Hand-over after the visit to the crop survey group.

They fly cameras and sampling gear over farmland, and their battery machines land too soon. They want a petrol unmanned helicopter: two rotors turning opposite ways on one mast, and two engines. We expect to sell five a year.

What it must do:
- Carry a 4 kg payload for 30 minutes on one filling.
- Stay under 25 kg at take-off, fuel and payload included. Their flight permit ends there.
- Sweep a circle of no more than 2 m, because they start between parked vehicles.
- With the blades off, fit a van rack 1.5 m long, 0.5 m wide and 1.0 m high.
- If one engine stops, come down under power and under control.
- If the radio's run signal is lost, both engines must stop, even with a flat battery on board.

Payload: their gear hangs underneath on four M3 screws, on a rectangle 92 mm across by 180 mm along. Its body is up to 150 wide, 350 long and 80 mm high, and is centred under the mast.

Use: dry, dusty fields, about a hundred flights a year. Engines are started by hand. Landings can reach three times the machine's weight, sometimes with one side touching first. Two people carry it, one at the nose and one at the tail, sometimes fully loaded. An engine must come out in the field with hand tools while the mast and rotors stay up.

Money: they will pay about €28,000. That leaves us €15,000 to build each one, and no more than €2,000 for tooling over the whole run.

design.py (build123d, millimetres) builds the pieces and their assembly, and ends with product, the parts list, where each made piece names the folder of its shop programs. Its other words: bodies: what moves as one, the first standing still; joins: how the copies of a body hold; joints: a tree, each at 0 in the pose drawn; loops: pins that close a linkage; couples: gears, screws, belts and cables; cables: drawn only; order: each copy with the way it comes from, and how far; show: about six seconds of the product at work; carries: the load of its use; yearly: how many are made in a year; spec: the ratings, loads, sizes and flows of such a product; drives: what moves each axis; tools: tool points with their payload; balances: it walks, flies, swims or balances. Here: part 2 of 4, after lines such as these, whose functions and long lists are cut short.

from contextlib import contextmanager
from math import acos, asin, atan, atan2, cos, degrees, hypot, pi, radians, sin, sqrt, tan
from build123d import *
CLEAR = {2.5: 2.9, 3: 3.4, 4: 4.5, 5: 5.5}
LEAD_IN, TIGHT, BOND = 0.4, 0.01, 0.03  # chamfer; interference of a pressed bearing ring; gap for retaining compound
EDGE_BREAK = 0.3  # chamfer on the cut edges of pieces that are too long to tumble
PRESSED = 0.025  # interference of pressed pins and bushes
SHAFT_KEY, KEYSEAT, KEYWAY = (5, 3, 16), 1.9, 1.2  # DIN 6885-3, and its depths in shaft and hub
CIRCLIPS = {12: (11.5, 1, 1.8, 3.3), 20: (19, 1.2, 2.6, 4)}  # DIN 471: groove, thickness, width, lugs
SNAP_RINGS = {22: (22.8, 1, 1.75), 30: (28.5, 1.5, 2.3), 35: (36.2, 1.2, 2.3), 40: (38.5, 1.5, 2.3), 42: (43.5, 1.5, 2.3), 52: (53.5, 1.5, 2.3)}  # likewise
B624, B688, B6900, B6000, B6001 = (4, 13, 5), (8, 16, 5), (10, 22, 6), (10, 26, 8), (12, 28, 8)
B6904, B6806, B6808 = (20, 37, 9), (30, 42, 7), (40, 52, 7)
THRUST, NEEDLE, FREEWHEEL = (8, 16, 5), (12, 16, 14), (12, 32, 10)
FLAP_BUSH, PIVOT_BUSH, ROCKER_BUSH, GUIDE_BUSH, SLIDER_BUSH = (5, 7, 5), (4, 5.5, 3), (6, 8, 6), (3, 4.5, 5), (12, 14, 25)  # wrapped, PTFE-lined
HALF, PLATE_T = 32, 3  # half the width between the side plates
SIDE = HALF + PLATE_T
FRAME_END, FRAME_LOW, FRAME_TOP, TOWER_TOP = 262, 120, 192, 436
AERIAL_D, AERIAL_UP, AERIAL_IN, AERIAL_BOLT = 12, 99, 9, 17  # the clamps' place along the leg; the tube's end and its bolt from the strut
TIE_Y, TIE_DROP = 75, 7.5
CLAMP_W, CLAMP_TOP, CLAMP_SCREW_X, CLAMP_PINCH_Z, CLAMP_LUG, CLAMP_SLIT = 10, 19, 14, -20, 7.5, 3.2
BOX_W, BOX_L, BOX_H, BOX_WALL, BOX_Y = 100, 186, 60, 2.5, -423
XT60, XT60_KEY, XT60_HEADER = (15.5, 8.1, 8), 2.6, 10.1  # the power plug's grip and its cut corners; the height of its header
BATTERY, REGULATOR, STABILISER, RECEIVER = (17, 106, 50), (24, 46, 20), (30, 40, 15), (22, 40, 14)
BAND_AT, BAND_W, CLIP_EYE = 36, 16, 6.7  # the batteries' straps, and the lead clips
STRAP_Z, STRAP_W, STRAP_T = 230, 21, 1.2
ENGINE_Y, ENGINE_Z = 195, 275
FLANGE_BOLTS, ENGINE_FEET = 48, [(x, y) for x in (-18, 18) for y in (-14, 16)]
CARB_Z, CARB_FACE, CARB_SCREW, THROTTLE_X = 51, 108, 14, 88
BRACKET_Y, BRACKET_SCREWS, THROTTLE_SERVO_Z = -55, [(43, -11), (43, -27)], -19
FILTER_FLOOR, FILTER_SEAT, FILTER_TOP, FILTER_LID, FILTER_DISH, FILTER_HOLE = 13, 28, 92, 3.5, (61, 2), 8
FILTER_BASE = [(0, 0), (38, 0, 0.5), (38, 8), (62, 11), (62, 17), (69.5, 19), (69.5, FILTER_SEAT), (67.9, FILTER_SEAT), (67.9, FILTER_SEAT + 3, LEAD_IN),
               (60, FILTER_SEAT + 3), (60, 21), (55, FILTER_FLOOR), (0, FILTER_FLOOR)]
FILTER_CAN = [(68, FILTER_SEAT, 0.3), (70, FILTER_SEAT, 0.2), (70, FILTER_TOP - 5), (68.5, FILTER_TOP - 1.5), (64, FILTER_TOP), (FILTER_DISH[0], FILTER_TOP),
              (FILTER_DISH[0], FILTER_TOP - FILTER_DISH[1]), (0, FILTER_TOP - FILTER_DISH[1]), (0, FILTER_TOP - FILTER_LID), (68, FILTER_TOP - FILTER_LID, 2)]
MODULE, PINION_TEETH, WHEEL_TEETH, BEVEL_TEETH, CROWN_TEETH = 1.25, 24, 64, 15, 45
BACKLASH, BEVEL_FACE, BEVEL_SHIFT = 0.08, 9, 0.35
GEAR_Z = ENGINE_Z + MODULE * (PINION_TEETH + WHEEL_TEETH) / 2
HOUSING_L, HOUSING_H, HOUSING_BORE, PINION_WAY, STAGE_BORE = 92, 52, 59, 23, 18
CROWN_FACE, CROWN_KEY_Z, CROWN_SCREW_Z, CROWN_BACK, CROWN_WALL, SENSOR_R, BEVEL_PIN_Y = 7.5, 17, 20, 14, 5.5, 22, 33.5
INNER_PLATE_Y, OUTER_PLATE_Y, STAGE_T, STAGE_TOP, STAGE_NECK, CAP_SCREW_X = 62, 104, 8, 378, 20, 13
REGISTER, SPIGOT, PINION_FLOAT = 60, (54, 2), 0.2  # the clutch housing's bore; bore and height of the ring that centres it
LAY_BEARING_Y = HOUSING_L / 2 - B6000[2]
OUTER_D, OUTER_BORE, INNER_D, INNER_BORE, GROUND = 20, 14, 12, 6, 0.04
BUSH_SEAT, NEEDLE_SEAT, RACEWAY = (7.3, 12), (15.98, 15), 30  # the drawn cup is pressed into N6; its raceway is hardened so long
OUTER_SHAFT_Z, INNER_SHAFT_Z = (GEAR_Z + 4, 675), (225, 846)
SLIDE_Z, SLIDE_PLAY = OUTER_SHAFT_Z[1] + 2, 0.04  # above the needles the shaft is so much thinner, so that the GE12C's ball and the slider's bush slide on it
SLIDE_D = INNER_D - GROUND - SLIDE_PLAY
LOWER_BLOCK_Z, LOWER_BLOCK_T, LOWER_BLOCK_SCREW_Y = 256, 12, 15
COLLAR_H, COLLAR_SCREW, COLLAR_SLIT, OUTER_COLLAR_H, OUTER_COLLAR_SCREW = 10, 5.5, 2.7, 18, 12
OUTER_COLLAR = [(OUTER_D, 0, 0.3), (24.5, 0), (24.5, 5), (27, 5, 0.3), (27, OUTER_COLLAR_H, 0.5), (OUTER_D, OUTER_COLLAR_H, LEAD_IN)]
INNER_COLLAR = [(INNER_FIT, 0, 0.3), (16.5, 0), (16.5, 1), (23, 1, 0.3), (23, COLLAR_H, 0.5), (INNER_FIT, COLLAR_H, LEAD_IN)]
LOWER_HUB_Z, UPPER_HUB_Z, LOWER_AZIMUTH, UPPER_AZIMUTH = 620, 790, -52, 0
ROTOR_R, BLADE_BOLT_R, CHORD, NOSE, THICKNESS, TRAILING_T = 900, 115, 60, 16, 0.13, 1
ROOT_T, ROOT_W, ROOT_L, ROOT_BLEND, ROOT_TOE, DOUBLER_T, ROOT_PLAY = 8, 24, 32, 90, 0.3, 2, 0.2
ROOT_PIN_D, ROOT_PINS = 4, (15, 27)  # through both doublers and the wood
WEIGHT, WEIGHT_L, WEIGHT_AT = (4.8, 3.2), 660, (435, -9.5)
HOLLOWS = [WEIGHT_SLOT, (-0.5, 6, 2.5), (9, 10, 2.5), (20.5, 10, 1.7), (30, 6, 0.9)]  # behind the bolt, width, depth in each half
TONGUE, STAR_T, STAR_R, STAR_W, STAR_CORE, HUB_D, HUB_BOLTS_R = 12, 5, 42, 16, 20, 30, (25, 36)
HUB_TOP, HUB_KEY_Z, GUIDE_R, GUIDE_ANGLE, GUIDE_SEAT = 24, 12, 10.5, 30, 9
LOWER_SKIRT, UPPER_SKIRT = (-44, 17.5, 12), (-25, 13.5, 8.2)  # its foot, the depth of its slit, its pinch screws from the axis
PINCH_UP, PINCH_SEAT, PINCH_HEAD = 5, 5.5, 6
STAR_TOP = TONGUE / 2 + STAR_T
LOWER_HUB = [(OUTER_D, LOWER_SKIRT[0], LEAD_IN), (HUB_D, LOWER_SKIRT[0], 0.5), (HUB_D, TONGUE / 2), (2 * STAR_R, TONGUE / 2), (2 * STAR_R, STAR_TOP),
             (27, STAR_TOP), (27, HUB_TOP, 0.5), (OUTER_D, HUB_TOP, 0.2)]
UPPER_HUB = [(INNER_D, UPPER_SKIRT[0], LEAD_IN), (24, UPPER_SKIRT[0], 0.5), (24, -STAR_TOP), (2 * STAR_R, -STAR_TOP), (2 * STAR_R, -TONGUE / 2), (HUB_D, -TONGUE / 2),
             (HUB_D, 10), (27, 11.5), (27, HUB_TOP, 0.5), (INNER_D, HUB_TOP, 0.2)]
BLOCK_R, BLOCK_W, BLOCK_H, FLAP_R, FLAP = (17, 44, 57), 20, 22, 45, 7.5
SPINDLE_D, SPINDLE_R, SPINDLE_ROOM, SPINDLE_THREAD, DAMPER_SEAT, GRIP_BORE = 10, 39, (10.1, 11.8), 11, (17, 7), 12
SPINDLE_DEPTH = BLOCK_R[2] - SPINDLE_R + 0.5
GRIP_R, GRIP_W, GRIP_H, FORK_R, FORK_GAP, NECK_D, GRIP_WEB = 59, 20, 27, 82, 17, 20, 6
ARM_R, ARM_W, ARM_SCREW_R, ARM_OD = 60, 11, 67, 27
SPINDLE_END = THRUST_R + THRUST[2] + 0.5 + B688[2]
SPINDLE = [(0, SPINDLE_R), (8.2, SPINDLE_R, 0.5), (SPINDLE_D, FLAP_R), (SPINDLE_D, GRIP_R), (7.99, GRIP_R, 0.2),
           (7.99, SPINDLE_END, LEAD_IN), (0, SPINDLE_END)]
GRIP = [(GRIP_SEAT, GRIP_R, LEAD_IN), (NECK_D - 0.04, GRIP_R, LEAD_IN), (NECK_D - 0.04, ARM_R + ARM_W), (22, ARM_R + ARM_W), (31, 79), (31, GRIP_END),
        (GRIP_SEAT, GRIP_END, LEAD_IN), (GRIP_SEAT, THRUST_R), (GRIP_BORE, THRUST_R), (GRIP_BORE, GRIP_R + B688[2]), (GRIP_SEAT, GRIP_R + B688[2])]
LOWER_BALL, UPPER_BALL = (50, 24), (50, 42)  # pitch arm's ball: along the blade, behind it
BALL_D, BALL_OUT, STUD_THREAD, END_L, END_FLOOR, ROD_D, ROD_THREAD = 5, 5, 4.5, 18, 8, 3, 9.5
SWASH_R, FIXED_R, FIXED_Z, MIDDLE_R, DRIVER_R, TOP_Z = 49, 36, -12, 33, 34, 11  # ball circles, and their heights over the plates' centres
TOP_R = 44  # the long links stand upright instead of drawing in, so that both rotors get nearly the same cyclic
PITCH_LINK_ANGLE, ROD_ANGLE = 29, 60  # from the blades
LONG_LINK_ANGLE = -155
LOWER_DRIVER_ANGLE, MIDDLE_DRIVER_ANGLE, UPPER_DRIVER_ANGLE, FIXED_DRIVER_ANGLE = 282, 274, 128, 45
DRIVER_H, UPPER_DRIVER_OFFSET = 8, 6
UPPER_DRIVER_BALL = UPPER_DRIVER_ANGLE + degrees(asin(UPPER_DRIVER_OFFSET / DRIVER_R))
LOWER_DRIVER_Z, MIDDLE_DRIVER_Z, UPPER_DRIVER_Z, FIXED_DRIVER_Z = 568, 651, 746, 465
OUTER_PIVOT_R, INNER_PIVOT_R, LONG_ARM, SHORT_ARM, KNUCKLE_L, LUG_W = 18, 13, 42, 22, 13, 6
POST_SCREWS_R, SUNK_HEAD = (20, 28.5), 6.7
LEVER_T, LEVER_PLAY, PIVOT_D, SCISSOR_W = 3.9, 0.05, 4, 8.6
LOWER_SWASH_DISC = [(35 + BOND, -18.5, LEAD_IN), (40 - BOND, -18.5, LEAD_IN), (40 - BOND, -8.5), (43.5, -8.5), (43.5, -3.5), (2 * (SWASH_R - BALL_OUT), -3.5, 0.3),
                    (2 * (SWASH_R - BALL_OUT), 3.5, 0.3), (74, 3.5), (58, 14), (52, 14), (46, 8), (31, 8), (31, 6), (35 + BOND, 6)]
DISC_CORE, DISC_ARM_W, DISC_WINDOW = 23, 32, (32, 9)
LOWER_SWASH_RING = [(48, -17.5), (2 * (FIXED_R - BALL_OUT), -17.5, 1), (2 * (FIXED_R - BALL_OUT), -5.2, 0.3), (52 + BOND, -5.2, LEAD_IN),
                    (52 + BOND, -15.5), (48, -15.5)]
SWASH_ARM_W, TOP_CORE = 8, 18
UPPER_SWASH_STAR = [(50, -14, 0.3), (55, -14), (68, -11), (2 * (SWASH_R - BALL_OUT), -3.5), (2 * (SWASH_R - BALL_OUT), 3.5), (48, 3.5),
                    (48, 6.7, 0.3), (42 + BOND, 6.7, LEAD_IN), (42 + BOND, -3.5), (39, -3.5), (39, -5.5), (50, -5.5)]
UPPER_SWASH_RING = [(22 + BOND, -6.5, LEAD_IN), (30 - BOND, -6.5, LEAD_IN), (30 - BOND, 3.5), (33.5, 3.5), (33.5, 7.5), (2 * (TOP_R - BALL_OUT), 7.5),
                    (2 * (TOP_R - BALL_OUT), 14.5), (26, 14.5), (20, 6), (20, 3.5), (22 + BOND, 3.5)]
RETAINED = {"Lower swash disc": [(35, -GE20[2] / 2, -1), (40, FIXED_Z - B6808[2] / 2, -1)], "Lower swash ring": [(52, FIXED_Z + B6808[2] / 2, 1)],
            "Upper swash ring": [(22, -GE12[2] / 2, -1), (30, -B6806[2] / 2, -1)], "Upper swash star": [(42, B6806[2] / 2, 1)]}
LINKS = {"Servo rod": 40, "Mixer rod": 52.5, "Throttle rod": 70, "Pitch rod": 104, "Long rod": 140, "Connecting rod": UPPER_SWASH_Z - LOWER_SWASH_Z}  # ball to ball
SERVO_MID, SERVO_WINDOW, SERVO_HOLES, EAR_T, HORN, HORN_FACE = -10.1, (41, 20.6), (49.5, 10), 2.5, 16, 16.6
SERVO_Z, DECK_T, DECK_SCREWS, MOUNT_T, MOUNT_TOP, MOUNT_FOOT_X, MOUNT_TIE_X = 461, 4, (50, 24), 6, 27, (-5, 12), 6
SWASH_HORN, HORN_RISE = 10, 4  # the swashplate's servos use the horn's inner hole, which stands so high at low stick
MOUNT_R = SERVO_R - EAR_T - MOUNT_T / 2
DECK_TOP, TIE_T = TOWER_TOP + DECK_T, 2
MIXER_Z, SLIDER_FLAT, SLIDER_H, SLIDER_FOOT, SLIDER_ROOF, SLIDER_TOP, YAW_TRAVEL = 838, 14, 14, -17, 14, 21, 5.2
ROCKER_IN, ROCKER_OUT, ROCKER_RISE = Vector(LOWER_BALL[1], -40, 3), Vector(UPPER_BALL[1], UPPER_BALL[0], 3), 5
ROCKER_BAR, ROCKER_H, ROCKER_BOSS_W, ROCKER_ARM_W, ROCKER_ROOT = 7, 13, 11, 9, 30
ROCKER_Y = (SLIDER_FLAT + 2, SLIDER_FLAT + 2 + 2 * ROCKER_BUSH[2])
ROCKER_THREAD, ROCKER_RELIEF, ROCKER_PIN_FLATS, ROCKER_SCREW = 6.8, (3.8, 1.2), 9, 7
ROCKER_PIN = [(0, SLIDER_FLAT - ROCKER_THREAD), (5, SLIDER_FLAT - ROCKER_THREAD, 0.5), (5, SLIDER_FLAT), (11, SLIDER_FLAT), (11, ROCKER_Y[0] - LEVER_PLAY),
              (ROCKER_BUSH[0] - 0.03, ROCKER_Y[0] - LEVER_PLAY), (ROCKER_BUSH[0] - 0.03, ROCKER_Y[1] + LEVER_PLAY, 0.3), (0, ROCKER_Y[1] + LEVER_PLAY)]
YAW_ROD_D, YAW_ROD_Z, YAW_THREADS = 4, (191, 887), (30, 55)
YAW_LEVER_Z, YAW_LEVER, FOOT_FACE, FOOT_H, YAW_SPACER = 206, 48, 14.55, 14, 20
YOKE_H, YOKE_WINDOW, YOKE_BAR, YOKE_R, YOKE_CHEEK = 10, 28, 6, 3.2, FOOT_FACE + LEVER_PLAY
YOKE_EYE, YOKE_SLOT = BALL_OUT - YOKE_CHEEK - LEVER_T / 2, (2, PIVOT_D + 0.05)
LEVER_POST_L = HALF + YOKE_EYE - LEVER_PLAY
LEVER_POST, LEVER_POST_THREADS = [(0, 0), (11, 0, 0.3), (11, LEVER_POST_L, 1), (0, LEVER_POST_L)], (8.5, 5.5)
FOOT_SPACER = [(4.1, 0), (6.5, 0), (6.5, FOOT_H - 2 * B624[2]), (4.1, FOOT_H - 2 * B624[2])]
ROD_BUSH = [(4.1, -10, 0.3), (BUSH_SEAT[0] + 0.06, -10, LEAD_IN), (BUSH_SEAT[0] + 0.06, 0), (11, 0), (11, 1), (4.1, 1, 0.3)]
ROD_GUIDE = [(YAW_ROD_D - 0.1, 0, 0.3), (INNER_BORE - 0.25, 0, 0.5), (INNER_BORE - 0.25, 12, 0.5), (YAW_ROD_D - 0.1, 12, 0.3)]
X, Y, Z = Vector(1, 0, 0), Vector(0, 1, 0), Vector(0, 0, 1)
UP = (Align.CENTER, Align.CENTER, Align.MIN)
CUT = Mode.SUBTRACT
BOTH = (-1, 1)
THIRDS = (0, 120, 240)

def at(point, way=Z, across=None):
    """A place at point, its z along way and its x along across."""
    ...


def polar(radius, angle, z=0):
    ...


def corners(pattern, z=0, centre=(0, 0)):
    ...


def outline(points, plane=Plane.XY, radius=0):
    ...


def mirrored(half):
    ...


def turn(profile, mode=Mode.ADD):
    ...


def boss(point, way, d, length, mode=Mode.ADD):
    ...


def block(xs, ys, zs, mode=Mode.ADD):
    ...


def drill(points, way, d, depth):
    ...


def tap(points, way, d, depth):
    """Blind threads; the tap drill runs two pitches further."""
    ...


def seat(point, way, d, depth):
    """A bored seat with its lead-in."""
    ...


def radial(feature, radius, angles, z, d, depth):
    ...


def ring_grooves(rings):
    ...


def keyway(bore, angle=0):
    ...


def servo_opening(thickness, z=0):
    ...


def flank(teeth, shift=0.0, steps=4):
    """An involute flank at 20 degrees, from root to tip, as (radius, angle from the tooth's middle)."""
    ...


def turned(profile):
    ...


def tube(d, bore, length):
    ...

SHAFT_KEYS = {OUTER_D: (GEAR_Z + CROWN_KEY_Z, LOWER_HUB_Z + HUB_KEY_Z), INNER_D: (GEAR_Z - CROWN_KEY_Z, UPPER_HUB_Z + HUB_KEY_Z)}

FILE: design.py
SHAFT_CLIPS = {OUTER_D: [(GEAR_Z + CROWN_FACE, -1), (LOWER_HUB_Z + HUB_TOP, 1)],
               INNER_D: [(GEAR_Z - CROWN_FACE, 1), (UPPER_HUB_Z + HUB_TOP, 1), (LOWER_BLOCK_Z - COLLAR_H, -1)]}
NEEDLE_Z = OUTER_SHAFT_Z[1] - 0.2 - NEEDLE[2]


def rotor_shaft(d, bore, ends):
    with BuildPart() as shaft:
        add(tube(d - GROUND, bore, ends[1] - ends[0]))
        with BuildSketch(Plane.YZ.offset(d / 2)):
            with Locations(*[(0, z - ends[0]) for z in SHAFT_KEYS[d]]):
                SlotOverall(SHAFT_KEY[2], SHAFT_KEY[0], rotation=90)
        extrude(amount=-KEYSEAT, mode=CUT)
        ring_grooves([(d, face - ends[0], way) for face, way in SHAFT_CLIPS[d]])
    return shaft.part


def reamed_seat(point, way, d, depth):
    """It ends in the point of the drill that goes before the reamer."""
    with Locations(at(point, way)):
        add(turned([(0, 0), (d, 0), (d, depth), (d - 0.25, depth), (0, depth + 0.3 * d)]), mode=CUT)


def make_outer_shaft():
    with BuildPart() as shaft:
        add(rotor_shaft(OUTER_D, OUTER_BORE, OUTER_SHAFT_Z))
        reamed_seat(Z * (OUTER_SHAFT_Z[1] - OUTER_SHAFT_Z[0]), -Z, *NEEDLE_SEAT)
    return shaft.part


def make_inner_shaft():
    with BuildPart() as shaft:
        add(rotor_shaft(INNER_D, INNER_BORE, INNER_SHAFT_Z))
        with Locations(Z * (SLIDE_Z - INNER_SHAFT_Z[0])):
            add(tube(INNER_D + 1, SLIDE_D, INNER_SHAFT_Z[1] - SLIDE_Z), mode=CUT)
        reamed_seat(Z * 0, Z, *BUSH_SEAT)
    return shaft.part


def shaft_collar(profile, screw_z):
    with BuildPart() as collar:
        turn(profile)
        radial(drill, 16, (0, 180), screw_z, 4, 16)
    return collar.part


def make_outer_collar():
    return shaft_collar(OUTER_COLLAR, OUTER_COLLAR_SCREW)


def make_inner_collar():
    return shaft_collar(INNER_COLLAR, COLLAR_SCREW)


# ---------------------------------------------------------------- intake and throttle

def make_filter_base():
    with BuildPart() as base:
        turn(FILTER_BASE)
        drill([(0, 0, 0)], Z, 4, FILTER_FLOOR)
        drill([polar(7.5, a) for a in range(0, 360, 60)], Z, 6, FILTER_FLOOR)  # air passes round the centre stud
        drill([(0, s * CARB_SCREW, 0) for s in BOTH], Z, CLEAR[4], FILTER_FLOOR)
    return base.part


def make_filter_can():
    with BuildPart() as can:
        turn(FILTER_CAN)
        drill([Z * FILTER_TOP], -Z, CLEAR[4], FILTER_LID)
        drill([polar(25.5, a, FILTER_TOP) for a in range(0, 360, 36)], -Z, FILTER_HOLE, FILTER_LID)
    return can.part


def make_throttle_bracket():
    """In the servo's own coordinates, under its ears."""
    with BuildPart() as bracket:
        with BuildSketch(Plane.XY.offset(-PLATE_T)):
            with Locations((-15, 0)):
                RectangleRounded(72, 30, 3)
        extrude(amount=PLATE_T)
        servo_opening(PLATE_T, -PLATE_T)
        drill([(x - THROTTLE_X, z - THROTTLE_SERVO_Z) for x, z in BRACKET_SCREWS], -Z, CLEAR[3], PLATE_T)
    return bracket.part


# ---------------------------------------------------------------- servo deck

def deck_point(x, quarter):
    """Where a servo mount's own x lies over the deck."""
    return Vector(-MOUNT_R, x - SWASH_HORN).rotate(Axis.Z, 90 * quarter)


def make_servo_deck():
    with BuildPart() as deck:
        with BuildSketch() as plan:
            Rectangle(2 * SIDE, 2 * SIDE)
            with PolarLocations(0, 4):
                with Locations((-MOUNT_R + 9, sum(MOUNT_FOOT_X) / 2 - SWASH_HORN)):
                    Rectangle(28, 29)
            fillet(plan.vertices(), 2)
            Circle(B6904[1] / 2 - 2.5, mode=CUT)  # it keeps the top bearing's outer ring down
        extrude(amount=DECK_T)
        drill(corners(DECK_SCREWS), Z, CLEAR[4], DECK_T)
        drill([deck_point(x, k) for x in MOUNT_FOOT_X for k in range(4)], Z, CLEAR[3], DECK_T)
        with Locations(*[at(polar(r, FIXED_DRIVER_ANGLE), -Z) for r in POST_SCREWS_R]):
            CounterSinkHole(CLEAR[3] / 2, SUNK_HEAD / 2, DECK_T, 90)
    return deck.part


def make_servo_mount():
    foot = DECK_TOP - SERVO_Z
    with BuildPart() as mount:
        with BuildSketch() as face:
            add(outline([(-39, -14), (-11, -14), (-11, foot), (18.5, foot), (18.5, MOUNT_TOP), (-2, MOUNT_TOP), (-2, 14), (-39, 14)]))
            fillet(face.vertices().filter_by(lambda v: abs(v.Y) < 15), 3.5)
        extrude(amount=MOUNT_T)
        servo_opening(MOUNT_T)
        tap([(x, foot, MOUNT_T / 2) for x in MOUNT_FOOT_X], Y, 3, 8)
        tap([(MOUNT_TIE_X, MOUNT_TOP, MOUNT_T / 2)], -Y, 3, 8)
    return mount.part


def make_tie_ring():
    lugs = [deck_point(MOUNT_TIE_X, k) for k in range(4)]
    with BuildPart() as ring:
        with BuildSketch() as plan:
            Circle(MOUNT_R - 2)
            with Locations(*lugs):
                Circle(5)
            fillet(plan.vertices().filter_by(lambda v: abs(hypot(v.X, v.Y) - MOUNT_R + 2) < 0.01 and abs(v.Y) > 0.01), 4)
            Circle(MOUNT_R - 7, mode=CUT)
        extrude(amount=TIE_T)
        drill(lugs, Z, CLEAR[3], TIE_T)
    return ring.part


# ---------------------------------------------------------------- swashplates and scissors

def swash_plan(core, arms):
    """A round core with arms (angle, length, width)."""
    with BuildSketch() as plan:
        Circle(core)
        for angle, length, width in arms:
            Rectangle(length, width, rotation=angle, align=(Align.MIN, Align.CENTER))
        fillet(plan.vertices().filter_by(lambda v: hypot(v.X, v.Y) < core + 0.01 and abs(v.Y) > 0.01), 3.5)
    return plan.sketch


def make_lower_swash_disc():
    angles = [a + b for a in THIRDS for b in (PITCH_LINK_ANGLE, ROD_ANGLE)] + [LOWER_DRIVER_ANGLE]
    arms = [a + (PITCH_LINK_ANGLE + ROD_ANGLE) / 2 for a in THIRDS]
    with BuildPart() as disc:
        turn(LOWER_SWASH_DISC)
        ring_grooves(RETAINED["Lower swash disc"])
        extrude(swash_plan(DISC_CORE, [(a, SWASH_R, DISC_ARM_W) for a in arms]), 20, both=True, mode=Mode.INTERSECT)
        drill([polar(DISC_WINDOW[0], a, -20) for a in arms], Z, DISC_WINDOW[1], 40)
        radial(tap, SWASH_R - BALL_OUT, angles, 0, 3, 6)
    return disc.part


def make_lower_swash_ring():
    with BuildPart() as ring:
        turn(LOWER_SWASH_RING)
        ring_grooves(RETAINED["Lower swash ring"])
        radial(drill, FIXED_R - BALL_OUT, (0, 90, 180, 270, FIXED_DRIVER_ANGLE), FIXED_Z, 3, 6)
    return ring.part


def make_upper_swash_star():
    arms = [(a + ROD_ANGLE, SWASH_R, SWASH_ARM_W) for a in THIRDS]
    with BuildPart() as star:
        turn(UPPER_SWASH_STAR)
        ring_grooves(RETAINED["Upper swash star"])
        extrude(swash_plan(MIDDLE_R - BALL_OUT, arms), 20, both=True, mode=Mode.INTERSECT)
        radial(tap, SWASH_R - BALL_OUT, [a + ROD_ANGLE for a in THIRDS], 0, 3, 6)
        radial(drill, MIDDLE_R - BALL_OUT, [MIDDLE_DRIVER_ANGLE], 0, 3, 8)
    return star.part


def make_upper_swash_ring():
    arms = [(a + LONG_LINK_ANGLE, TOP_R, SWASH_ARM_W) for a in THIRDS] + [(UPPER_DRIVER_BALL, DRIVER_R - BALL_OUT, SWASH_ARM_W)]
    with BuildPart() as ring:
        turn(UPPER_SWASH_RING)
        ring_grooves(RETAINED["Upper swash ring"])
        extrude(swash_plan(TOP_CORE, arms), 20, both=True, mode=Mode.INTERSECT)
        radial(tap, TOP_R - BALL_OUT, [a + LONG_LINK_ANGLE for a in THIRDS], TOP_Z, 3, 6)
        radial(tap, DRIVER_R - BALL_OUT, [UPPER_DRIVER_BALL], TOP_Z, 3, 6)
    return ring.part


def driver_collar(bore, pivot_r, offset):
    """A slit collar with the scissors' lug toward +x and its pinch screw toward -x."""
    pinch = -bore / 2 - 7
    with BuildPart() as collar:
        with BuildSketch() as plan:
            Circle(bore / 2 + 2.9)
            add(outline([(x, offset + y) for y, x in mirrored([(LUG_W / 2, 1), (LUG_W / 2, pivot_r + 4)])]))
            add(outline([(x, y) for y, x in mirrored([(5.5, pinch - 3.5), (5.5, -1)])]))
            fillet(plan.vertices().filter_by(lambda v: abs(hypot(v.X, v.Y) - bore / 2 - 2.9) < 0.01 and abs(v.X) > 3 and abs(v.Y) > 1), 1.5)
            if offset:
                add(outline([(0, offset), (2, offset), (2, offset + LUG_W / 2), (-1.4, offset + LUG_W / 2)]))
            Circle(bore / 2, mode=CUT)
            Rectangle(-2 * pinch, COLLAR_SLIT, align=(Align.MAX, Align.CENTER), mode=CUT)
        extrude(amount=DRIVER_H / 2, both=True)
        drill([(pivot_r, offset - LUG_W / 2, 0)], Y, 3, LUG_W)
        drill([(pinch, 0, 0)], Y, 3, 5.5)
        drill([(pinch, 0, 0)], -Y, CLEAR[3], 5.5)
    return collar.part


def make_outer_driver_collar():
    return driver_collar(OUTER_D, OUTER_PIVOT_R, 0)


def make_inner_driver_collar():
    with BuildPart() as collar:
        add(driver_collar(INNER_D, INNER_PIVOT_R, UPPER_DRIVER_OFFSET))
        seat(Z * DRIVER_H / 2, -Z, INNER_D, DRIVER_H)
    return collar.part


def make_scissor_post():
    top = FIXED_DRIVER_Z - DECK_TOP
    with BuildPart() as post:
        with BuildSketch() as face:
            add(outline([(16, 0), (32, 0), (32, 10), (22.5, 10), (22.5, top + 4.5), (13.5, top + 4.5), (13.5, top - 4), (16, top - 8)]))
            fillet(face.vertices().filter_by(lambda v: v.Y > 1 and v.X < 30), 3.5)
        extrude(amount=LUG_W / 2, both=True)
        drill([(OUTER_PIVOT_R, top, -LUG_W / 2)], Z, 3, LUG_W)
        tap([(r, 0, 0) for r in POST_SCREWS_R], Y, 3, 7)
    return post.part


def lever(length, root, tip):
    """A flat lever along x with a seat for the pivot's bush at the origin."""
    with BuildPart() as piece:
        with BuildSketch():
            with BuildLine():
                lean = degrees(asin((root - tip) / 2 / length))
                a, b = polar(root / 2, 90 - lean), polar(tip / 2, 90 - lean) + X * length
                Line(a, b)
                ThreePointArc(b, (length + tip / 2, 0), (b.X, -b.Y))
                Line((b.X, -b.Y), (a.X, -a.Y))
                ThreePointArc((a.X, -a.Y), (-root / 2, 0), a)
            make_face()
        extrude(amount=LEVER_T)
        drill([(0, 0, 0)], Z, PIVOT_BUSH[1], LEVER_T)
    return piece.part


def scissor_arm(length):
    with BuildPart() as arm:
        add(lever(length, SCISSOR_W, SCISSOR_W))
        drill([(length, 0, 0)], Z, PIVOT_BUSH[1], LEVER_T)
    return arm.part


def make_long_scissor_arm():
    return scissor_arm(LONG_ARM)


def make_short_scissor_arm():
    return scissor_arm(SHORT_ARM)


def make_scissor_knuckle():
    with BuildPart() as knuckle:
        with BuildSketch():
            Circle(4)
            Rectangle(KNUCKLE_L, 8, align=(Align.MIN, Align.CENTER))
        extrude(amount=LUG_W / 2, both=True)
        drill([(0, 0, -LUG_W / 2)], Z, 3, LUG_W)
        tap([(KNUCKLE_L, 0, 0)], -X, 3, 7)
    return knuckle.part


def link_rod(name):
    """Threaded M3 at both ends."""
    with BuildPart() as rod:
        Cylinder(ROD_D / 2, LINKS[name] - 2 * (END_FLOOR + 2))
        chamfer(rod.edges().filter_by(GeomType.CIRCLE), 0.3)
    return rod.part


def make_servo_rod():
    return link_rod("Servo rod")


def make_mixer_rod():
    return link_rod("Mixer rod")


def make_throttle_rod():
    return link_rod("Throttle rod")


def make_pitch_rod():
    return link_rod("Pitch rod")


def make_long_rod():
    return link_rod("Long rod")


def make_connecting_rod():
    return link_rod("Connecting rod")


# ---------------------------------------------------------------- rotor heads

def star_sketch(z):
    with BuildSketch(Plane.XY.offset(z)) as star:
        Circle(STAR_CORE)
        with PolarLocations(STAR_R / 2, 3):
            Rectangle(STAR_R, STAR_W)
        fillet(star.vertices().filter_by(lambda v: hypot(v.X, v.Y) < STAR_CORE + 1), 6)
    return star.sketch


def hub_bolts(z):
    return [polar(r, a, z) for a in THIRDS for r in HUB_BOLTS_R]


def pinch_seats(skirt):
    """Where the heads of a hub's two pinch screws bear, and the way they face."""
    return [(Vector(s * PINCH_SEAT, s * skirt[2], skirt[0] + PINCH_UP), s * X) for s in BOTH]


def guide_pins(z):
    return [polar(s * GUIDE_R, GUIDE_ANGLE, z) for s in BOTH]


def rotor_hub(profile, star_z, skirt):
    """A key drives it, a circlip takes its lift, and its slit skirt is pinched on the shaft."""
    with BuildPart() as hub:
        turn(profile)
        extrude(star_sketch(0), 50, both=True, mode=Mode.INTERSECT)
        drill(hub_bolts(star_z), Z, 3.1, STAR_T)
        keyway(profile[0][0])
        with Locations(Z * skirt[0]):
            Box(CLAMP_SLIT, HUB_D + 1, skirt[1], align=UP, mode=CUT)
        for point, way in pinch_seats(skirt):
            drill([point], way, PINCH_HEAD, HUB_D / 2)
            drill([point], -way, CLEAR[3], PINCH_SEAT)
            drill([point], -way, 3, HUB_D)
    return hub.part


def make_lower_hub():
    return rotor_hub(LOWER_HUB, TONGUE / 2, LOWER_SKIRT)


def make_upper_hub():
    with BuildPart() as hub:
        add(rotor_hub(UPPER_HUB, -STAR_TOP, UPPER_SKIRT))
        drill(guide_pins(HUB_TOP), -Z, GUIDE_BUSH[0] - PRESSED, GUIDE_SEAT + 1)
    return hub.part


def make_hub_plate():
    with BuildPart() as plate:
        extrude(star_sketch(0), PLATE_T)
        drill([(0, 0, 0)], Z, HUB_D + 0.3, PLATE_T)
        drill(hub_bolts(0), Z, 3.1, PLATE_T)
    return plate.part


def make_spindle_block():
    start, step, end = BLOCK_R
    with BuildPart() as holder:
        block((step, end), (-BLOCK_W / 2, BLOCK_W / 2), (-BLOCK_H / 2, BLOCK_H / 2))
        chamfer(holder.edges().filter_by(Axis.Y).group_by(Axis.X)[0], 2.5)
        block((start, step), (-BLOCK_W / 2, BLOCK_W / 2), (-TONGUE / 2, TONGUE / 2))
        fillet(holder.edges().filter_by(Axis.Y).filter_by(lambda e: abs(e.center().X - step) + abs(abs(e.center().Z) - TONGUE / 2) < 0.01), 2)
        drill([(r, 0, -TONGUE / 2) for r in HUB_BOLTS_R], Z, 3.1, TONGUE)
        drill([(end, 0, 0)], -X, SPINDLE_ROOM[0], SPINDLE_DEPTH)
        with BuildSketch(Plane.YZ.offset(end)):
            SlotOverall(*SPINDLE_ROOM[::-1], rotation=90)
        extrude(amount=step - end, mode=CUT)  # room to flap
        seat((end, 0, 0), -X, *DAMPER_SEAT)
        drill([(FLAP_R, -BLOCK_W / 2, 0)], Y, FLAP_BUSH[1], BLOCK_W)
    return holder.part


def make_spindle():
    with BuildPart() as spindle:
        turn(SPINDLE)
        tap([(0, 0, SPINDLE_END)], -Z, 5, SPINDLE_THREAD)
        drill([(0, SPINDLE_D / 2, FLAP_R)], -Y, FLAP_BUSH[0] - PRESSED, SPINDLE_D)
    return spindle.part


def make_blade_grip():
    """Along z, the blade bolt along x."""
    with BuildPart() as grip:
        turn(GRIP)
        with BuildSketch(Plane.YZ):
            SlotCenterPoint((0, GRIP_R), (0, BLADE_BOLT_R - 0.5), GRIP_W + 0.5)
        extrude(amount=GRIP_H / 2, both=True, mode=Mode.INTERSECT)
        with BuildSketch(Plane.XZ):
            with Locations((0, FORK_R + 30)):
                RectangleRounded(FORK_GAP, 60, 3.2)
        extrude(amount=GRIP_W, both=True, mode=CUT)
        drill([(GRIP_H / 2, 0, BLADE_BOLT_R)], -X, 5.1, GRIP_H)
        drill([(0, 0, ARM_SCREW_R)], -Y, 3, NECK_D / 2)
    return grip.part


def pitch_arm(ball):
    """A ring on the grip's neck (along z), its lever toward +y."""
    reach = ARM_R - ball[0] - BALL_OUT
    with BuildPart() as arm:
        with BuildSketch() as face:
            Circle(ARM_OD / 2)
            SlotCenterPoint((0, ball[1] / 2), (0, ball[1]), 8)
            fillet(face.vertices().filter_by(lambda v: 5 < v.Y < ARM_OD / 2), 6)
            with Locations((0, -ARM_OD / 2)):
                Rectangle(ARM_OD, 1, mode=CUT)  # the screw's seat
        extrude(amount=ARM_W)
        boss((0, ball[1], 0), -Z, 7, reach)
        seat((0, 0, 0), Z, NECK_D, ARM_W)
        tap([(0, ball[1], -reach)], Z, 3, 6)
        drill([(0, 0, ARM_SCREW_R - ARM_R)], -Y, 3.1, ARM_OD / 2)
    return arm.part

def make_lower_pitch_arm():
    return pitch_arm(LOWER_BALL)


def make_upper_pitch_arm():
    return pitch_arm(UPPER_BALL)


def aerofoil(y):
    """Half the thickness of the symmetric four-digit section, y behind the blade bolt."""
    c = min(max((y + NOSE) / CHORD, 0), 1)
    return 5 * (THICKNESS * CHORD - 0.3 * TRAILING_T) * (0.2969 * sqrt(c) - 0.126 * c - 0.3516 * c ** 2 + 0.2843 * c ** 3 - 0.1036 * c ** 4) + c * TRAILING_T / 2


def blade_plan():
    span = ROTOR_R - BLADE_BOLT_R
    with BuildSketch() as plan:
        Circle(ROOT_W / 2)
        add(outline([(0, -ROOT_W / 2), (ROOT_L, -ROOT_W / 2), (ROOT_BLEND, -NOSE + 0.2), (span, -NOSE + 0.2), (span, CHORD - NOSE - 0.2),
                     (ROOT_BLEND, CHORD - NOSE - 0.2), (ROOT_L, ROOT_W / 2), (0, ROOT_W / 2)]))
    return plan.sketch


def blade_half(side):
    """Untwisted and symmetric, so one blade, turned over, serves both rotors. Its halves are glued together on the chord."""
    stations = [CHORD * (1 - cos(pi * k / 24)) - NOSE for k in range(13)]
    with BuildPart() as half:
        with BuildSketch(Plane.YZ.offset(ROOT_L)):
            with BuildLine():
                skin = Spline(*[(y, side * aerofoil(y)) for y in stations])
                Polyline(skin @ 1, (stations[-1], 0), skin @ 0)
            make_face()
        extrude(amount=ROTOR_R, dir=X)
        root = [(-ROOT_W, 0), (-ROOT_W, ROOT_T / 2), (ROOT_L, ROOT_T / 2), (ROOT_BLEND - 1, ROOT_TOE), (ROOT_BLEND - 1, 0)]
        extrude(outline([(x, side * z) for x, z in root], Plane.XZ), CHORD, both=True)
        extrude(blade_plan(), ROOT_T, both=True, mode=Mode.INTERSECT)
        Cylinder(5.1 / 2, ROOT_T, mode=CUT)
        drill([X * x for x in ROOT_PINS], side * Z, ROOT_PIN_D + 0.05, ROOT_T)
        for y, width, depth in HOLLOWS:
            with BuildSketch():
                with Locations((WEIGHT_AT[0], y)):
                    SlotCenterToCenter(WEIGHT_L, width)
            extrude(amount=side * depth, mode=CUT)
    return half.part


def make_blade():
    return blade_half(-1)


def make_blade_shell():
    return blade_half(1)


def make_blade_weight():
    with BuildPart() as weight:
        Box(WEIGHT_L, *WEIGHT, align=UP)
    return weight.part


def make_root_doubler():
    with BuildPart() as doubler:
        with BuildSketch():
            Circle(ROOT_W / 2)
            Rectangle(ROOT_L, ROOT_W, align=(Align.MIN, Align.CENTER))
        extrude(amount=DOUBLER_T)
        boss((0, 0, 0), Z, GRIP_W, (FORK_GAP - ROOT_PLAY - ROOT_T) / 2)
        chamfer(doubler.edges().sort_by(Axis.Z)[-1], LEAD_IN)
        drill([(0, 0, 0)], Z, 5.1, FORK_GAP)
        drill([X * x for x in ROOT_PINS], Z, ROOT_PIN_D + 0.05, DOUBLER_T)
    return doubler.part


# ---------------------------------------------------------------- yaw control

def make_yaw_rod():
    with BuildPart() as rod:
        Cylinder(YAW_ROD_D / 2, YAW_ROD_Z[1] - YAW_ROD_Z[0], align=UP)
        chamfer(rod.edges().filter_by(GeomType.CIRCLE), 0.4)
    return rod.part


def make_yaw_slider():
    """Slides on the inner shaft's top, and turns with the hub on two pins."""
    with BuildPart() as slider:
        with BuildSketch() as plan:
            RegularPolygon(SLIDER_FLAT, 6, major_radius=False, rotation=GUIDE_ANGLE)
            fillet(plan.vertices(), 2)
        extrude(amount=SLIDER_H / 2, both=True)
        with BuildSketch():
            SlotOverall(28, 19, rotation=GUIDE_ANGLE)
        extrude(amount=SLIDER_FOOT)
        boss((0, 0, 0), Z, 17, SLIDER_TOP)
        seat(Z * SLIDER_FOOT, Z, *SLIDER_BUSH[1:])
        drill([(0, 0, 0)], Z, INNER_D + 0.5, SLIDER_ROOF)
        drill([(0, 0, 0)], Z, YAW_ROD_D, SLIDER_TOP)
        drill(guide_pins(SLIDER_FOOT), Z, GUIDE_BUSH[1], GUIDE_BUSH[2] + 1)
        drill(guide_pins(SLIDER_FOOT), Z, CLEAR[3], SLIDER_H / 2 - SLIDER_FOOT)
        radial(drill, SLIDER_FLAT, THIRDS, 0, 5, SLIDER_FLAT - 5)
    return slider.part


def make_mixer_rocker():
    (start, end), half = ROCKER_Y, ROCKER_BAR / 2
    inner, outer, arm = ROCKER_OUT.X - half, ROCKER_OUT.X + half, start + ROCKER_ARM_W
    head, foot, toe = ROCKER_OUT.Y - BALL_OUT, ROCKER_IN.Y + BALL_OUT, ROCKER_IN.X - half
    with BuildPart() as rocker:
        with BuildSketch() as plan:
            hollow = [(inner, start), (inner, foot + ROCKER_BAR), (inner, arm), (ROCKER_BOSS_W / 2, arm)]
            add(outline([(-ROCKER_BOSS_W / 2, start), *hollow[:2], (toe, foot + ROCKER_BAR), (toe, foot), (outer, foot), (outer, head), (inner, head),
                         *hollow[2:], (ROCKER_BOSS_W / 2, end), (-ROCKER_BOSS_W / 2, end)]))
            fillet(plan.vertices().filter_by(lambda v: (round(v.X, 3), round(v.Y, 3)) in hollow), 2.8)
            fillet(plan.vertices().sort_by_distance((outer, foot))[0], 9)
        extrude(amount=ROCKER_H / 2, both=True)
        with BuildSketch(Plane.XY.offset(ROCKER_H / 2 - ROCKER_BAR)):
            Rectangle(2 * outer, 2 * head)
            with Locations((ROCKER_ROOT, 0)):
                Rectangle(outer, head, align=(Align.MAX, Align.MIN), mode=CUT)
        extrude(amount=-ROCKER_H, mode=CUT)  # deep at the root, slim beyond it
        drill([Y * start], Y, ROCKER_BUSH[1], end - start)
        drill([ROCKER_IN + Y * BALL_OUT], Y, 3, ROCKER_BAR)
        tap([ROCKER_OUT - Y * BALL_OUT], -Y, 3, 6)
    return rocker.part


def make_rocker_pin():
    with BuildPart() as pin:
        turn(ROCKER_PIN)
        with Locations(Z * (SLIDER_FLAT - ROCKER_RELIEF[1])):
            add(tube(6, *ROCKER_RELIEF), mode=CUT)
        Box(ROCKER_PIN_FLATS, 20, 100, mode=Mode.INTERSECT)
        tap([Z * ROCKER_PIN[-1][1]], -Z, 3, ROCKER_SCREW)
    return pin.part


def make_yaw_lever():
    """Along x; it swings about z."""
    near, far = (YAW_LEVER + s * (YOKE_WINDOW / 2 + YOKE_BAR) for s in BOTH)
    heel, tip, side = -YOKE_H / 2, 2 * YAW_LEVER + YOKE_H / 2, YOKE_CHEEK + LEVER_T
    with BuildPart() as yoke:
        with BuildSketch(Plane.XZ) as plan:
            add(outline([(heel, YOKE_EYE), (near, YOKE_EYE), (near, -side), (far, -side), (far, YOKE_CHEEK), (tip, YOKE_CHEEK), (tip, side),
                         (near, side), (near, YOKE_EYE + LEVER_T), (heel, YOKE_EYE + LEVER_T)]))
            fillet(plan.vertices().filter_by(lambda v: 0 < v.X < 2 * YAW_LEVER), YOKE_R)
            with Locations((YAW_LEVER, 0)):
                RectangleRounded(YOKE_WINDOW, 2 * YOKE_CHEEK, YOKE_R, mode=CUT)
        extrude(amount=YOKE_H / 2, both=True)
        chamfer(yoke.faces().sort_by(Axis.Y)[-1].inner_wires()[0].edges(), EDGE_BREAK)  # leads the rod's foot in
        with BuildSketch():
            with Locations((YAW_LEVER, 0)):
                SlotCenterToCenter(*YOKE_SLOT)
        extrude(amount=side, both=True, mode=CUT)
        drill([Z * YOKE_EYE], Z, PIVOT_BUSH[1], LEVER_T)
        drill([(2 * YAW_LEVER, 0, YOKE_CHEEK)], Z, 3, LEVER_T)
    return yoke.part


def make_lever_post():
    with BuildPart() as post:
        turn(LEVER_POST)
        tap([(0, 0, 0)], Z, 4, LEVER_POST_THREADS[0])
        tap([(0, 0, LEVER_POST_L)], -Z, 3, LEVER_POST_THREADS[1])
    return post.part


def make_rod_foot():
    with BuildPart() as foot:
        Box(2 * FOOT_FACE, 18, FOOT_H)
        Cylinder(5, FOOT_H, mode=CUT)
        for s in BOTH:
            seat(s * FOOT_H / 2 * Z, -s * Z, B624[1] - TIGHT, B624[2])
        drill([-X * FOOT_FACE], X, 3, 2 * FOOT_FACE)
    return foot.part


def make_foot_spacer():
    return turned(FOOT_SPACER)


def make_rod_bush():
    return turned(ROD_BUSH)


def make_rod_guide():
    return turned(ROD_GUIDE)


# ---------------------------------------------------------------- bought: fasteners and bearings

KEY = {3: 2.5, 4: 3, 5: 4}
CAP_HEAD = {3: 5.5, 4: 7, 5: 8.5}
NUT = {3: (5.5, 2.4, 4), 4: (7, 3.2, 5), 5: (8, 4.7, 6.2)}  # across flats, steel, with its insert


def hexagon(across, z, height, mode=Mode.ADD):
    extrude(outline([(p.X, p.Y) for p in (polar(across / sqrt(3), a) for a in range(0, 360, 60))], Plane.XY.offset(z)), height, mode=mode)


def make_cap_screw(d, length):
    with BuildPart() as screw:
        turn([(0, -length), (d, -length, 0.12 * d), (d, 0), (CAP_HEAD[d], 0), (CAP_HEAD[d], d, 0.09 * d), (0, d)])
        hexagon(KEY[d], 0.45 * d, d, CUT)
    return screw.part


def make_button_screw(d, length):
    with BuildPart() as screw:
        turn([(0, -length), (d, -length, 0.12 * d), (d, 0), (1.9 * d, 0), (1.9 * d, 0.08 * d), (1.73 * d, 0.22 * d), (0.78 * d, 0.55 * d), (0, 0.55 * d)])
        hexagon(KEY[d] - 0.5, 0.2 * d, d, CUT)
    return screw.part


def make_sunk_screw(length):
    with BuildPart() as screw:
        turn([(0, -length), (3, -length, 0.3), (3, (3 - SUNK_HEAD) / 2), (SUNK_HEAD, 0), (0, 0)])
        hexagon(2, -1.2, 2, CUT)
    return screw.part


def make_set_screw(d, length):
    with BuildPart() as screw:
        turn([(0, -length), (d, -length, 0.12 * d), (d, 0), (0, 0)])
        hexagon(d / 2, -0.55 * d, d, CUT)
    return screw.part


def make_tapping_screw():
    with BuildPart() as screw:
        turn([(0, -9.5), (2.9, -9.5, 0.8), (2.9, 0), (5.6, 0), (5.6, 2.2, 0.8), (0, 2.2)])
        block((-1.5, 1.5), (-0.35, 0.35), (0.8, 3), CUT)
        block((-0.35, 0.35), (-1.5, 1.5), (0.8, 3), CUT)
    return screw.part


def make_shoulder_screw():
    """Its shoulder seats at z = 0."""
    with BuildPart() as screw:
        turn([(0, -4.5), (3, -4.5, 0.3), (3, 0), (PIVOT_D - 0.04, 0), (PIVOT_D - 0.04, 4), (7, 4), (7, 7, 0.3), (0, 7)])
        hexagon(2, 5, 3, CUT)
    return screw.part


def make_lock_nut(d):
    across, steel, height = NUT[d]
    with BuildPart() as nut:
        turn([(d, 0), (across - 0.2, 0), (1.2 * across, 0.5), (1.2 * across, steel - 0.5), (0.95 * across, steel), (0.95 * across, height, 0.4), (d, height)])
        hexagon(across, 0, height, Mode.INTERSECT)
    return nut.part


def make_pin(d, length):
    return turned([(0, 0), (d, 0, 0.3), (d, length, 0.3), (0, length)])


def make_threaded_rod(d, length):
    return turned([(0, -length), (d, -length, 0.4), (d, 0, 0.4), (0, 0)])


def make_damper():
    """Drawn a little into the spindle, which stretches it."""
    return tube(DAMPER_SEAT[0], SPINDLE_D - 0.4, DAMPER_SEAT[1])


def make_bush(bush):
    """Its bore is sized last, with a burnishing mandrel after pressing in, to its running play."""
    return tube(bush[1] + PRESSED, bush[0] + 0.03, bush[2])


def make_shaft_key():
    with BuildPart() as key:
        with BuildSketch():
            SlotOverall(SHAFT_KEY[2], SHAFT_KEY[0])
        extrude(amount=SHAFT_KEY[1])
    return key.part


def make_circlip(d):
    groove, thickness, width, lugs = CIRCLIPS[d]
    with BuildPart() as clip:
        with BuildSketch():
            Circle(groove / 2 + lugs)
            Rectangle(10, d, align=(Align.CENTER, Align.MAX), mode=Mode.INTERSECT)
            Circle(groove / 2 + width)
            Circle(groove / 2, mode=CUT)
            Rectangle(3.4, d, align=(Align.CENTER, Align.MAX), mode=CUT)
        extrude(amount=thickness)
    return clip.part


def make_snap_ring(d):
    groove, thickness, width = SNAP_RINGS[d]
    outside = groove if groove > d else groove + 2 * width
    with BuildPart() as ring:
        add(tube(outside, outside - 2 * width, thickness))
        block((-3, 3), (-d, 0), (0, thickness), CUT)
    return ring.part


def make_grease_nipple():
    deep, height, foot, bead = 5.5, 8, 4.5, 6.5
    with BuildPart() as nipple:
        turn([(0, -deep), (6, -deep, 0.6), (6, 0), (0, 0)])
        with BuildSketch():
            RegularPolygon(foot, 6, major_radius=False, rotation=30)
        extrude(amount=12.5)
        with Locations(at(Z * height, X, -Z)):
            add(turned([(0, 0), (6, 0), (6, foot), (4.9, foot + 1.4), (4.9, foot + 2.8), (bead, foot + 3.8), (bead, foot + 4.9), (3.2, foot + 7.5), (0, foot + 7.5)]))
        drill([(foot + 7.5, 0, height)], -X, 2, 0.5)
        with Locations(at((foot + 6.6, 0, height), X, -Z)):
            Sphere(0.9)
        drill([-Z * deep], Z, 2.5, deep + height)
    return nipple.part


def make_breather():
    with BuildPart() as breather:
        turn([(0, -4), (5, -4, 0.5), (5, 0), (6.5, 0), (6.5, 5, 0.5), (0, 5)])
        hexagon(8, 0, 3.5)
    return breather.part


def make_cable_tie():
    """Round the aerial tube (along z) and the wire beneath it."""
    with BuildPart() as tie:
        with BuildSketch():
            Circle(AERIAL_D / 2 + 1)
            with Locations((0, -TIE_DROP)):
                Circle(2.8)
            with Locations((0, AERIAL_D / 2 + 1.8)):
                Rectangle(5, 3.6)
            Circle(AERIAL_D / 2, mode=CUT)
            with Locations((0, -TIE_DROP)):
                Circle(1.8, mode=CUT)
        extrude(amount=1.25, both=True)
    return tie.part


def make_inner_ring(bearing):
    bore, outside, width = bearing
    return turned([(bore, 0, 0.3), (bore + 0.32 * (outside - bore), 0), (bore + 0.32 * (outside - bore), width), (bore, width, 0.3)])


def make_outer_ring(bearing):
    bore, outside, width = bearing
    shield = bore + 0.32 * (outside - bore) + 0.2
    return turned([(shield, 0), (outside, 0, 0.3), (outside, width, 0.3), (shield, width)])


def make_swash_ball(bearing):
    bore, _, _, sphere, width = bearing
    with BuildPart() as ball:
        Sphere(sphere / 2 - 0.03)
        Box(sphere, sphere, width, mode=Mode.INTERSECT)
        Cylinder(bore / 2 + 0.01, width, mode=CUT)
    return ball.part


def make_swash_race(bearing):
    _, outside, width, sphere, _ = bearing
    with BuildPart() as race:
        Cylinder(outside / 2, width)
        chamfer(race.edges().filter_by(GeomType.CIRCLE), 0.4)
        Sphere(sphere / 2, mode=CUT)
    return race.part


def make_link_ball():
    """The ball's centre is the origin; its stud points to -z."""
    with BuildPart() as ball:
        Sphere(BALL_D / 2)
        turn([(0, -BALL_OUT - STUD_THREAD), (3, -BALL_OUT - STUD_THREAD, 0.3), (3, -BALL_OUT + 1), (2.2, -3), (2.2, 0), (0, 0)])
        hexagon(4.5, -BALL_OUT, 1.2)
    return ball.part


def make_link_end():
    """The eye's axis is z; the shank points to +x."""
    with BuildPart() as end:
        Cylinder(4, 2.6)
        with Locations(at((3, 0, 0), X)):
            Cone(1.25, 2.7, 5, align=UP)
        boss((END_FLOOR, 0, 0), X, 5.4, END_L - END_FLOOR)
        drill([(END_FLOOR, 0, 0)], X, ROD_D, END_L)
        Sphere(BALL_D / 2 + 0.03, mode=CUT)
    return end.part


def bevel_gear(teeth, mate, shift, bore, back, hub, holes):
    """Straight teeth; the apex is the origin, the hub points to +z, and a tooth lies toward +x."""
    cone, length = atan(teeth / mate), MODULE * hypot(teeth, mate) / 2
    side, toe = flank(teeth / cos(cone), shift, 3), 1 - BEVEL_FACE / length
    out, apex = Vector(cos(cone), 0, -sin(cone)), Z * length / cos(cone)
    side = [(side[0][0] - 0.4, side[0][1]), *side]
    heel = [apex + out * r * cos(a) + Y * r * sin(a) for r, a in [(r, -a) for r, a in side] + side[::-1]]
    root, rim = apex + out * side[1][0], apex + out * ((apex.Z - back) / sin(cone))
    tooth = Solid.make_loft([Wire.make_polygon([p * k for p in heel]) for k in (0.998, toe + 0.002)], ruled=True)
    with BuildPart() as gear:
        turn([(bore, root.Z * toe), (2 * root.X * toe, root.Z * toe), (2 * root.X, root.Z), (2 * rim.X, back), *hub, (bore, hub[-1][1])])
        radial(drill, hub[0][0] / 2, *holes, hub[0][0] / 2)
        add([tooth.rotate(Axis.Z, 360 * k / teeth) for k in range(teeth)])
    return gear.part


def make_bevel_pinion():
    return bevel_gear(BEVEL_TEETH, CROWN_TEETH, BEVEL_SHIFT, 8, 28.8, [(13.5, 28.8), (13.5, LAY_BEARING_Y)], ((0, 180), BEVEL_PIN_Y, 3))


def crown_key(bore):
    return (LOWER_AZIMUTH if bore == OUTER_D else -UPPER_AZIMUTH) - 90


def crown_screws(bore):
    return [crown_key(bore) + a for a in THIRDS[1:]]


def crown_gear(bore):
    end = HOUSING_H / 2
    hub = [(bore + 2 * CROWN_WALL, CROWN_BACK), (bore + 2 * CROWN_WALL, end - 1), (bore + 4.5, end - 1), (bore + 4.5, end)]
    with BuildPart() as crown:
        add(bevel_gear(CROWN_TEETH, BEVEL_TEETH, -BEVEL_SHIFT, bore, CROWN_BACK, hub, (crown_screws(bore), CROWN_SCREW_Z, 4)))
        with Locations(Z * CROWN_FACE):
            add(tube(bore + 8, bore, 2))
        keyway(bore, crown_key(bore))
    return crown.part


def make_upper_crown():
    return crown_gear(OUTER_D)


def make_lower_crown():
    return crown_gear(INNER_D)


# ---------------------------------------------------------------- bought: servos and electrics

LUG_T = 0.8


def make_servo_case():
    with BuildPart() as case:
        with BuildSketch(Plane.XY.offset(-26.7)):
            with Locations((SERVO_MID, 0)):
                RectangleRounded(40.4, 20, 2)
        extrude(amount=36.7)
        chamfer(case.edges().group_by(Axis.Z)[0], 0.8)
        with BuildSketch(Plane.XY.offset(-19)):
            with Locations((SERVO_MID, 0)):
                Rectangle(42, 22)
                RectangleRounded(39.8, 19.4, 1.7, mode=CUT)
        extrude(amount=0.4, mode=CUT)  # the floor's seam
        with BuildSketch():
            with Locations((SERVO_MID, 0)):
                RectangleRounded(54.5, 19, 1.6)
                with GridLocations(*SERVO_HOLES, 2, 2):
                    Circle(CLEAR[3] / 2, mode=CUT)
        extrude(amount=EAR_T)
        for p in corners((34, 13.6), -26.7, (SERVO_MID, 0)):  # the case's four sunk screws
            drill([p], Z, 4, 1.5)
            boss(p + Z * 0.3, Z, 3.2, 1.2)
        boss((0, 0, 10), Z, 13, 1.6)
        drill([(0, 0, 5)], Z, 6, 7)
    return case.part


def make_servo_output():
    return turned([(0, 5), (5.9, 5), (5.9, 15.4), (3, 15.4), (3, 9), (0, 9)])  # 25-tooth spline


def make_servo_horn():
    with BuildPart() as horn:
        boss((0, 0, HORN_FACE), -Z, 10, 4.5)
        with BuildSketch(Plane.XY.offset(HORN_FACE)):
            SlotCenterPoint((HORN / 2, 0), (HORN, 0), 7)
        extrude(amount=-4)
        drill([(0, 0, 12)], Z, 5.9, 3.4)
        drill([(0, 0, 12)], Z, CLEAR[3], 5)
        drill([(x, 0, 12) for x in (SWASH_HORN, HORN)], Z, 3, 5)
    return horn.part


def make_case(width, length, height, radius=2):
    with BuildPart() as case:
        Box(width, length, height, align=UP)
        fillet(case.edges().filter_by(Axis.Z), radius)
        chamfer(case.edges().group_by(Axis.Z)[-1], radius / 2)
    return case.part


def make_plug(width, depth, pins_h, shift=0):
    """A crimp housing with its key; the socket's row of pins enters its slot."""
    with BuildPart() as housing:
        with Locations((0, -shift)):
            Box(width, depth, pins_h + 6, align=UP)
        Box(width, 1, pins_h, align=UP, mode=CUT)
        block((-1.5, 1.5), (0, depth / 2 - shift + 1), (pins_h + 3, pins_h + 6))
    return housing.part


def make_power_plug():
    with BuildPart() as housing:
        Box(*XT60, align=UP)
        chamfer(housing.edges().filter_by(Axis.Z).group_by(Axis.X)[0], XT60_KEY)
    return housing.part


def make_battery_strap():
    with BuildPart() as strap:
        with BuildSketch(Plane.XZ):
            RectangleRounded(BATTERY[0] + 2 * STRAP_T, BATTERY[2] + BOX_WALL + 2 * STRAP_T, STRAP_T)
            Rectangle(BATTERY[0], BATTERY[2] + BOX_WALL, mode=CUT)
        extrude(amount=BAND_W / 2, both=True)
    return strap.part


def make_lead_clip():
    with BuildPart() as clip:
        block((-4, 4), (-5.2, 5.2), (0, CLIP_EYE))
        boss((-4, 0, CLIP_EYE), X, 10.4, 8)
        drill([(-4, 0, CLIP_EYE)], X, 8, 8)
        block((-4, 4), (-0.5, 0.5), (CLIP_EYE, 2 * CLIP_EYE), CUT)
    return clip.part


def make_earth_lug():
    with BuildPart() as lug:
        boss((0, 0, 0), Z, 6, LUG_T)
        block((-1.6, 1.6), (0, 7), (0, LUG_T))
        boss((0, 6, 1.8), Y, 3.4, 5)
        drill([(0, 0, 0)], Z, 3.2, LUG_T)
        drill([(0, 7, 1.8)], Y, 1.7, 4)
    return lug.part


def make_main_switch():
    with BuildPart() as switch:
        Box(21, 15, 2, align=UP)
        block((-9.5, 9.5), (-6.35, 6.35), (-11, 0))
        block((-3.9, 3.9), (-2.4, 2.4), (-17.1, -11))
        extrude(outline(mirrored([(9.5, -9), (10.1, -BOX_WALL - 0.6), (10.1, -BOX_WALL - 0.1)]), Plane.XZ), 3, both=True)  # its two spring catches
        extrude(outline([(-8.3, 2), (8.3, 2), (8.3, 5), (-8.3, 3)], Plane.XZ), 5, both=True)
    return switch.part


def make_speed_sensor():
    with BuildPart() as sensor:
        boss((0, 0, 0), -Z, 6, 19.5)
        hexagon(10, 0, 4)
    return sensor.part


# ---------------------------------------------------------------- bought: engine
# Origin on the crankshaft under the plug; the starter is toward +y, the carburettor toward +x.

FLANGE_Y, FAN_Y, BAND_Y, STARTER_Y = OUTER_PLATE_Y + STAGE_T - ENGINE_Y, 28, 50, 73
STOP_BUTTON, FUEL_NIPPLE = at((53, 39, 88), X, Y), (101, -26, CARB_Z + 4)
THROTTLE_BALL = Vector(THROTTLE_X - HORN, BRACKET_Y + HORN_FACE + 2 * BALL_OUT, CARB_Z)
COWL = [(62, -49, 49, -44, 8), (100, -49, 49, -44, 10), (110, -47, 47, -42, 12), (116, -40, 40, -35, 14), (120, -22, 22, -18, 14)]  # z, x from and to, inner y, corner


def rounded_loft(rows):
    """Rows of (z, x from, x to, y from, y to, corner radius)."""
    with BuildPart() as body:
        for z, x0, x1, y0, y1, radius in rows:
            with BuildSketch(Plane.XY.offset(z)):
                with Locations(((x0 + x1) / 2, (y0 + y1) / 2)):
                    RectangleRounded(x1 - x0, y1 - y0, radius)
        loft(ruled=True)
    return body.part


def fan_outline(y, less):
    """The fan's scroll, rising to the ignition coil's housing."""
    with BuildSketch(Plane.XZ.offset(-y)) as scroll:
        with BuildLine():
            a, b = polar(66 - less, 12), polar(66 - less, 180)
            ThreePointArc(b, (0, less - 66), a)
            FilletPolyline(a, (43 - less, 112 - less), (less - 66, 112 - less), b, radius=16)
        make_face()
    return scroll.sketch


def fan_cover(mode):
    """The bare casting on the carburettor's side, or the plastic that covers the rest."""
    with BuildPart() as cover:
        loft([fan_outline(BAND_Y, 2), fan_outline(STARTER_Y - 3, 9)], ruled=True)
        block((10, 80), (BAND_Y, STARTER_Y), (-14, 100), mode)
    return cover.part


def pan_head(point, way):
    with Locations(at(point, way)):
        Cylinder(4, 2.6, align=UP)
    with Locations(at(Vector(point) + way * 1.4, way)):
        Box(4.4, 1, 2, align=UP, mode=CUT)
        Box(1, 4.4, 2, align=UP, mode=CUT)


def make_engine_block():
    with BuildPart() as engine:
        boss((0, -45, 0), Y, 76, 45 + FAN_Y)  # crankcase
        boss((0, FLANGE_Y, 0), Y, 69, -45 - FLANGE_Y)  # clutch housing
        flange = [(p.X, FLANGE_Y, p.Y) for p in corners((FLANGE_BOLTS, FLANGE_BOLTS))]
        for bolt in flange:
            boss(bolt, Y, 12, 42)
        block((30, 49), (BRACKET_Y, BRACKET_Y + 10), (-33, -5))  # the throttle bracket's lug
        block((-26, 26), (-22, 24), (FRAME_TOP + PLATE_T - ENGINE_Z, -25))  # foot
        boss((0, 0, 30), Z, 44, 80)  # cylinder
        with BuildSketch(*[Plane.XY.offset(z) for z in range(66, 108, 6)]):
            RectangleRounded(70, 62, 8, align=(Align.CENTER, Align.CENTER))
        extrude(amount=2)
        block((-40, 40), (FAN_Y - 1, 40), (60, 112), CUT)
        block((-52, 40), (-15, 15), (40, 60))  # ports
        boss((0, 0, 110), Z, 13, 11)
        hexagon(16, 121, 8)  # the plug's shell
        boss((0, FAN_Y, 0), Y, 40, BAND_Y - FAN_Y)
        add(fan_cover(Mode.INTERSECT))
        add(rounded_loft([(-20, -95, -52, -32, 22, 8), (88, -95, -52, -32, 22, 8)]))  # silencer
        boss((-95, 8, 10), -X, 14, 12)
        drill([(-107, 8, 10)], X, 11, 20)
        drill([(0, FLANGE_Y, 0)], Y, REGISTER, -48 - FLANGE_Y)
        drill([(0, -48, 0)], Y, 12.06, 40)
        drill(flange, Y, 5, 12)
        drill([(x, y, FRAME_TOP + PLATE_T - ENGINE_Z) for x, y in ENGINE_FEET], Z, 5, 12)
        drill([(x, BRACKET_Y, z) for x, z in BRACKET_SCREWS], Y, 3, 9)
    return engine.part


def make_engine_cowl():
    guard = [(-30, -101, -49, -38, 46, 10), (-24, -104, -49, -42, 50, 12), (80, -103, -47, -42, 44, 12), (96, -98, -47, -38, 38, 12), (104, -84, -47, -30, 34, 10)]
    with BuildPart() as cowl:
        add(rounded_loft([(z, x0, x1, y, 2 - y, r) for z, x0, x1, y, r in COWL]))
        add(rounded_loft(guard))
        add(rounded_loft([(z + (2 if z < -25 else -2), x0 + 2, x1 + 6, y0 + 2, y1 - 2, r - 2) for z, x0, x1, y0, y1, r in guard]), mode=CUT)
        add(rounded_loft([(z - 2, x0 + 2, x1 - 2, y + 2, -y, r - 2) for z, x0, x1, y, r in COWL]), mode=CUT)
        block((-36, 36), (-50, -30), (55, 96), CUT)  # the cooling air leaves here
        extrude(fan_outline(FAN_Y, 0), BAND_Y - FAN_Y, dir=Y)
        for x, z in ((62, 14), (38, 106), (34, -58), (-34, -58)):
            boss((x, FAN_Y, z), Y, 13, BAND_Y - FAN_Y)  # the fan cover's screw bosses
            drill([(x, BAND_Y, z)], -Y, 10, 3)
            pan_head((x, BAND_Y - 3, z), Y)
        pan_head((-40, COWL[0][3], 90), -Y)
        boss((-12, 39, 112), Z, 16, 3)  # the ignition lead's grommet
        block((40, 53), (FAN_Y + 1, BAND_Y - 1), (77, 99))  # the stop switch's seat
        drill([(0, FAN_Y, 0)], Y, 41, 30)
        drill([(-110, 8, 10)], X, 22, 12)
        drill([(0, 0, 112)], Z, 24, 10)  # round the plug
        louvres = [(-105, y) for y in (-18, 5, 28)] + [(x, y) for x in (-83, -61) for y in (-44, 48)]
        with Locations(*[(x, y, z) for x, y in louvres for z in range(-16, 90, 11)]):
            Box(17, 18, 6.5, mode=CUT)
    return cowl.part
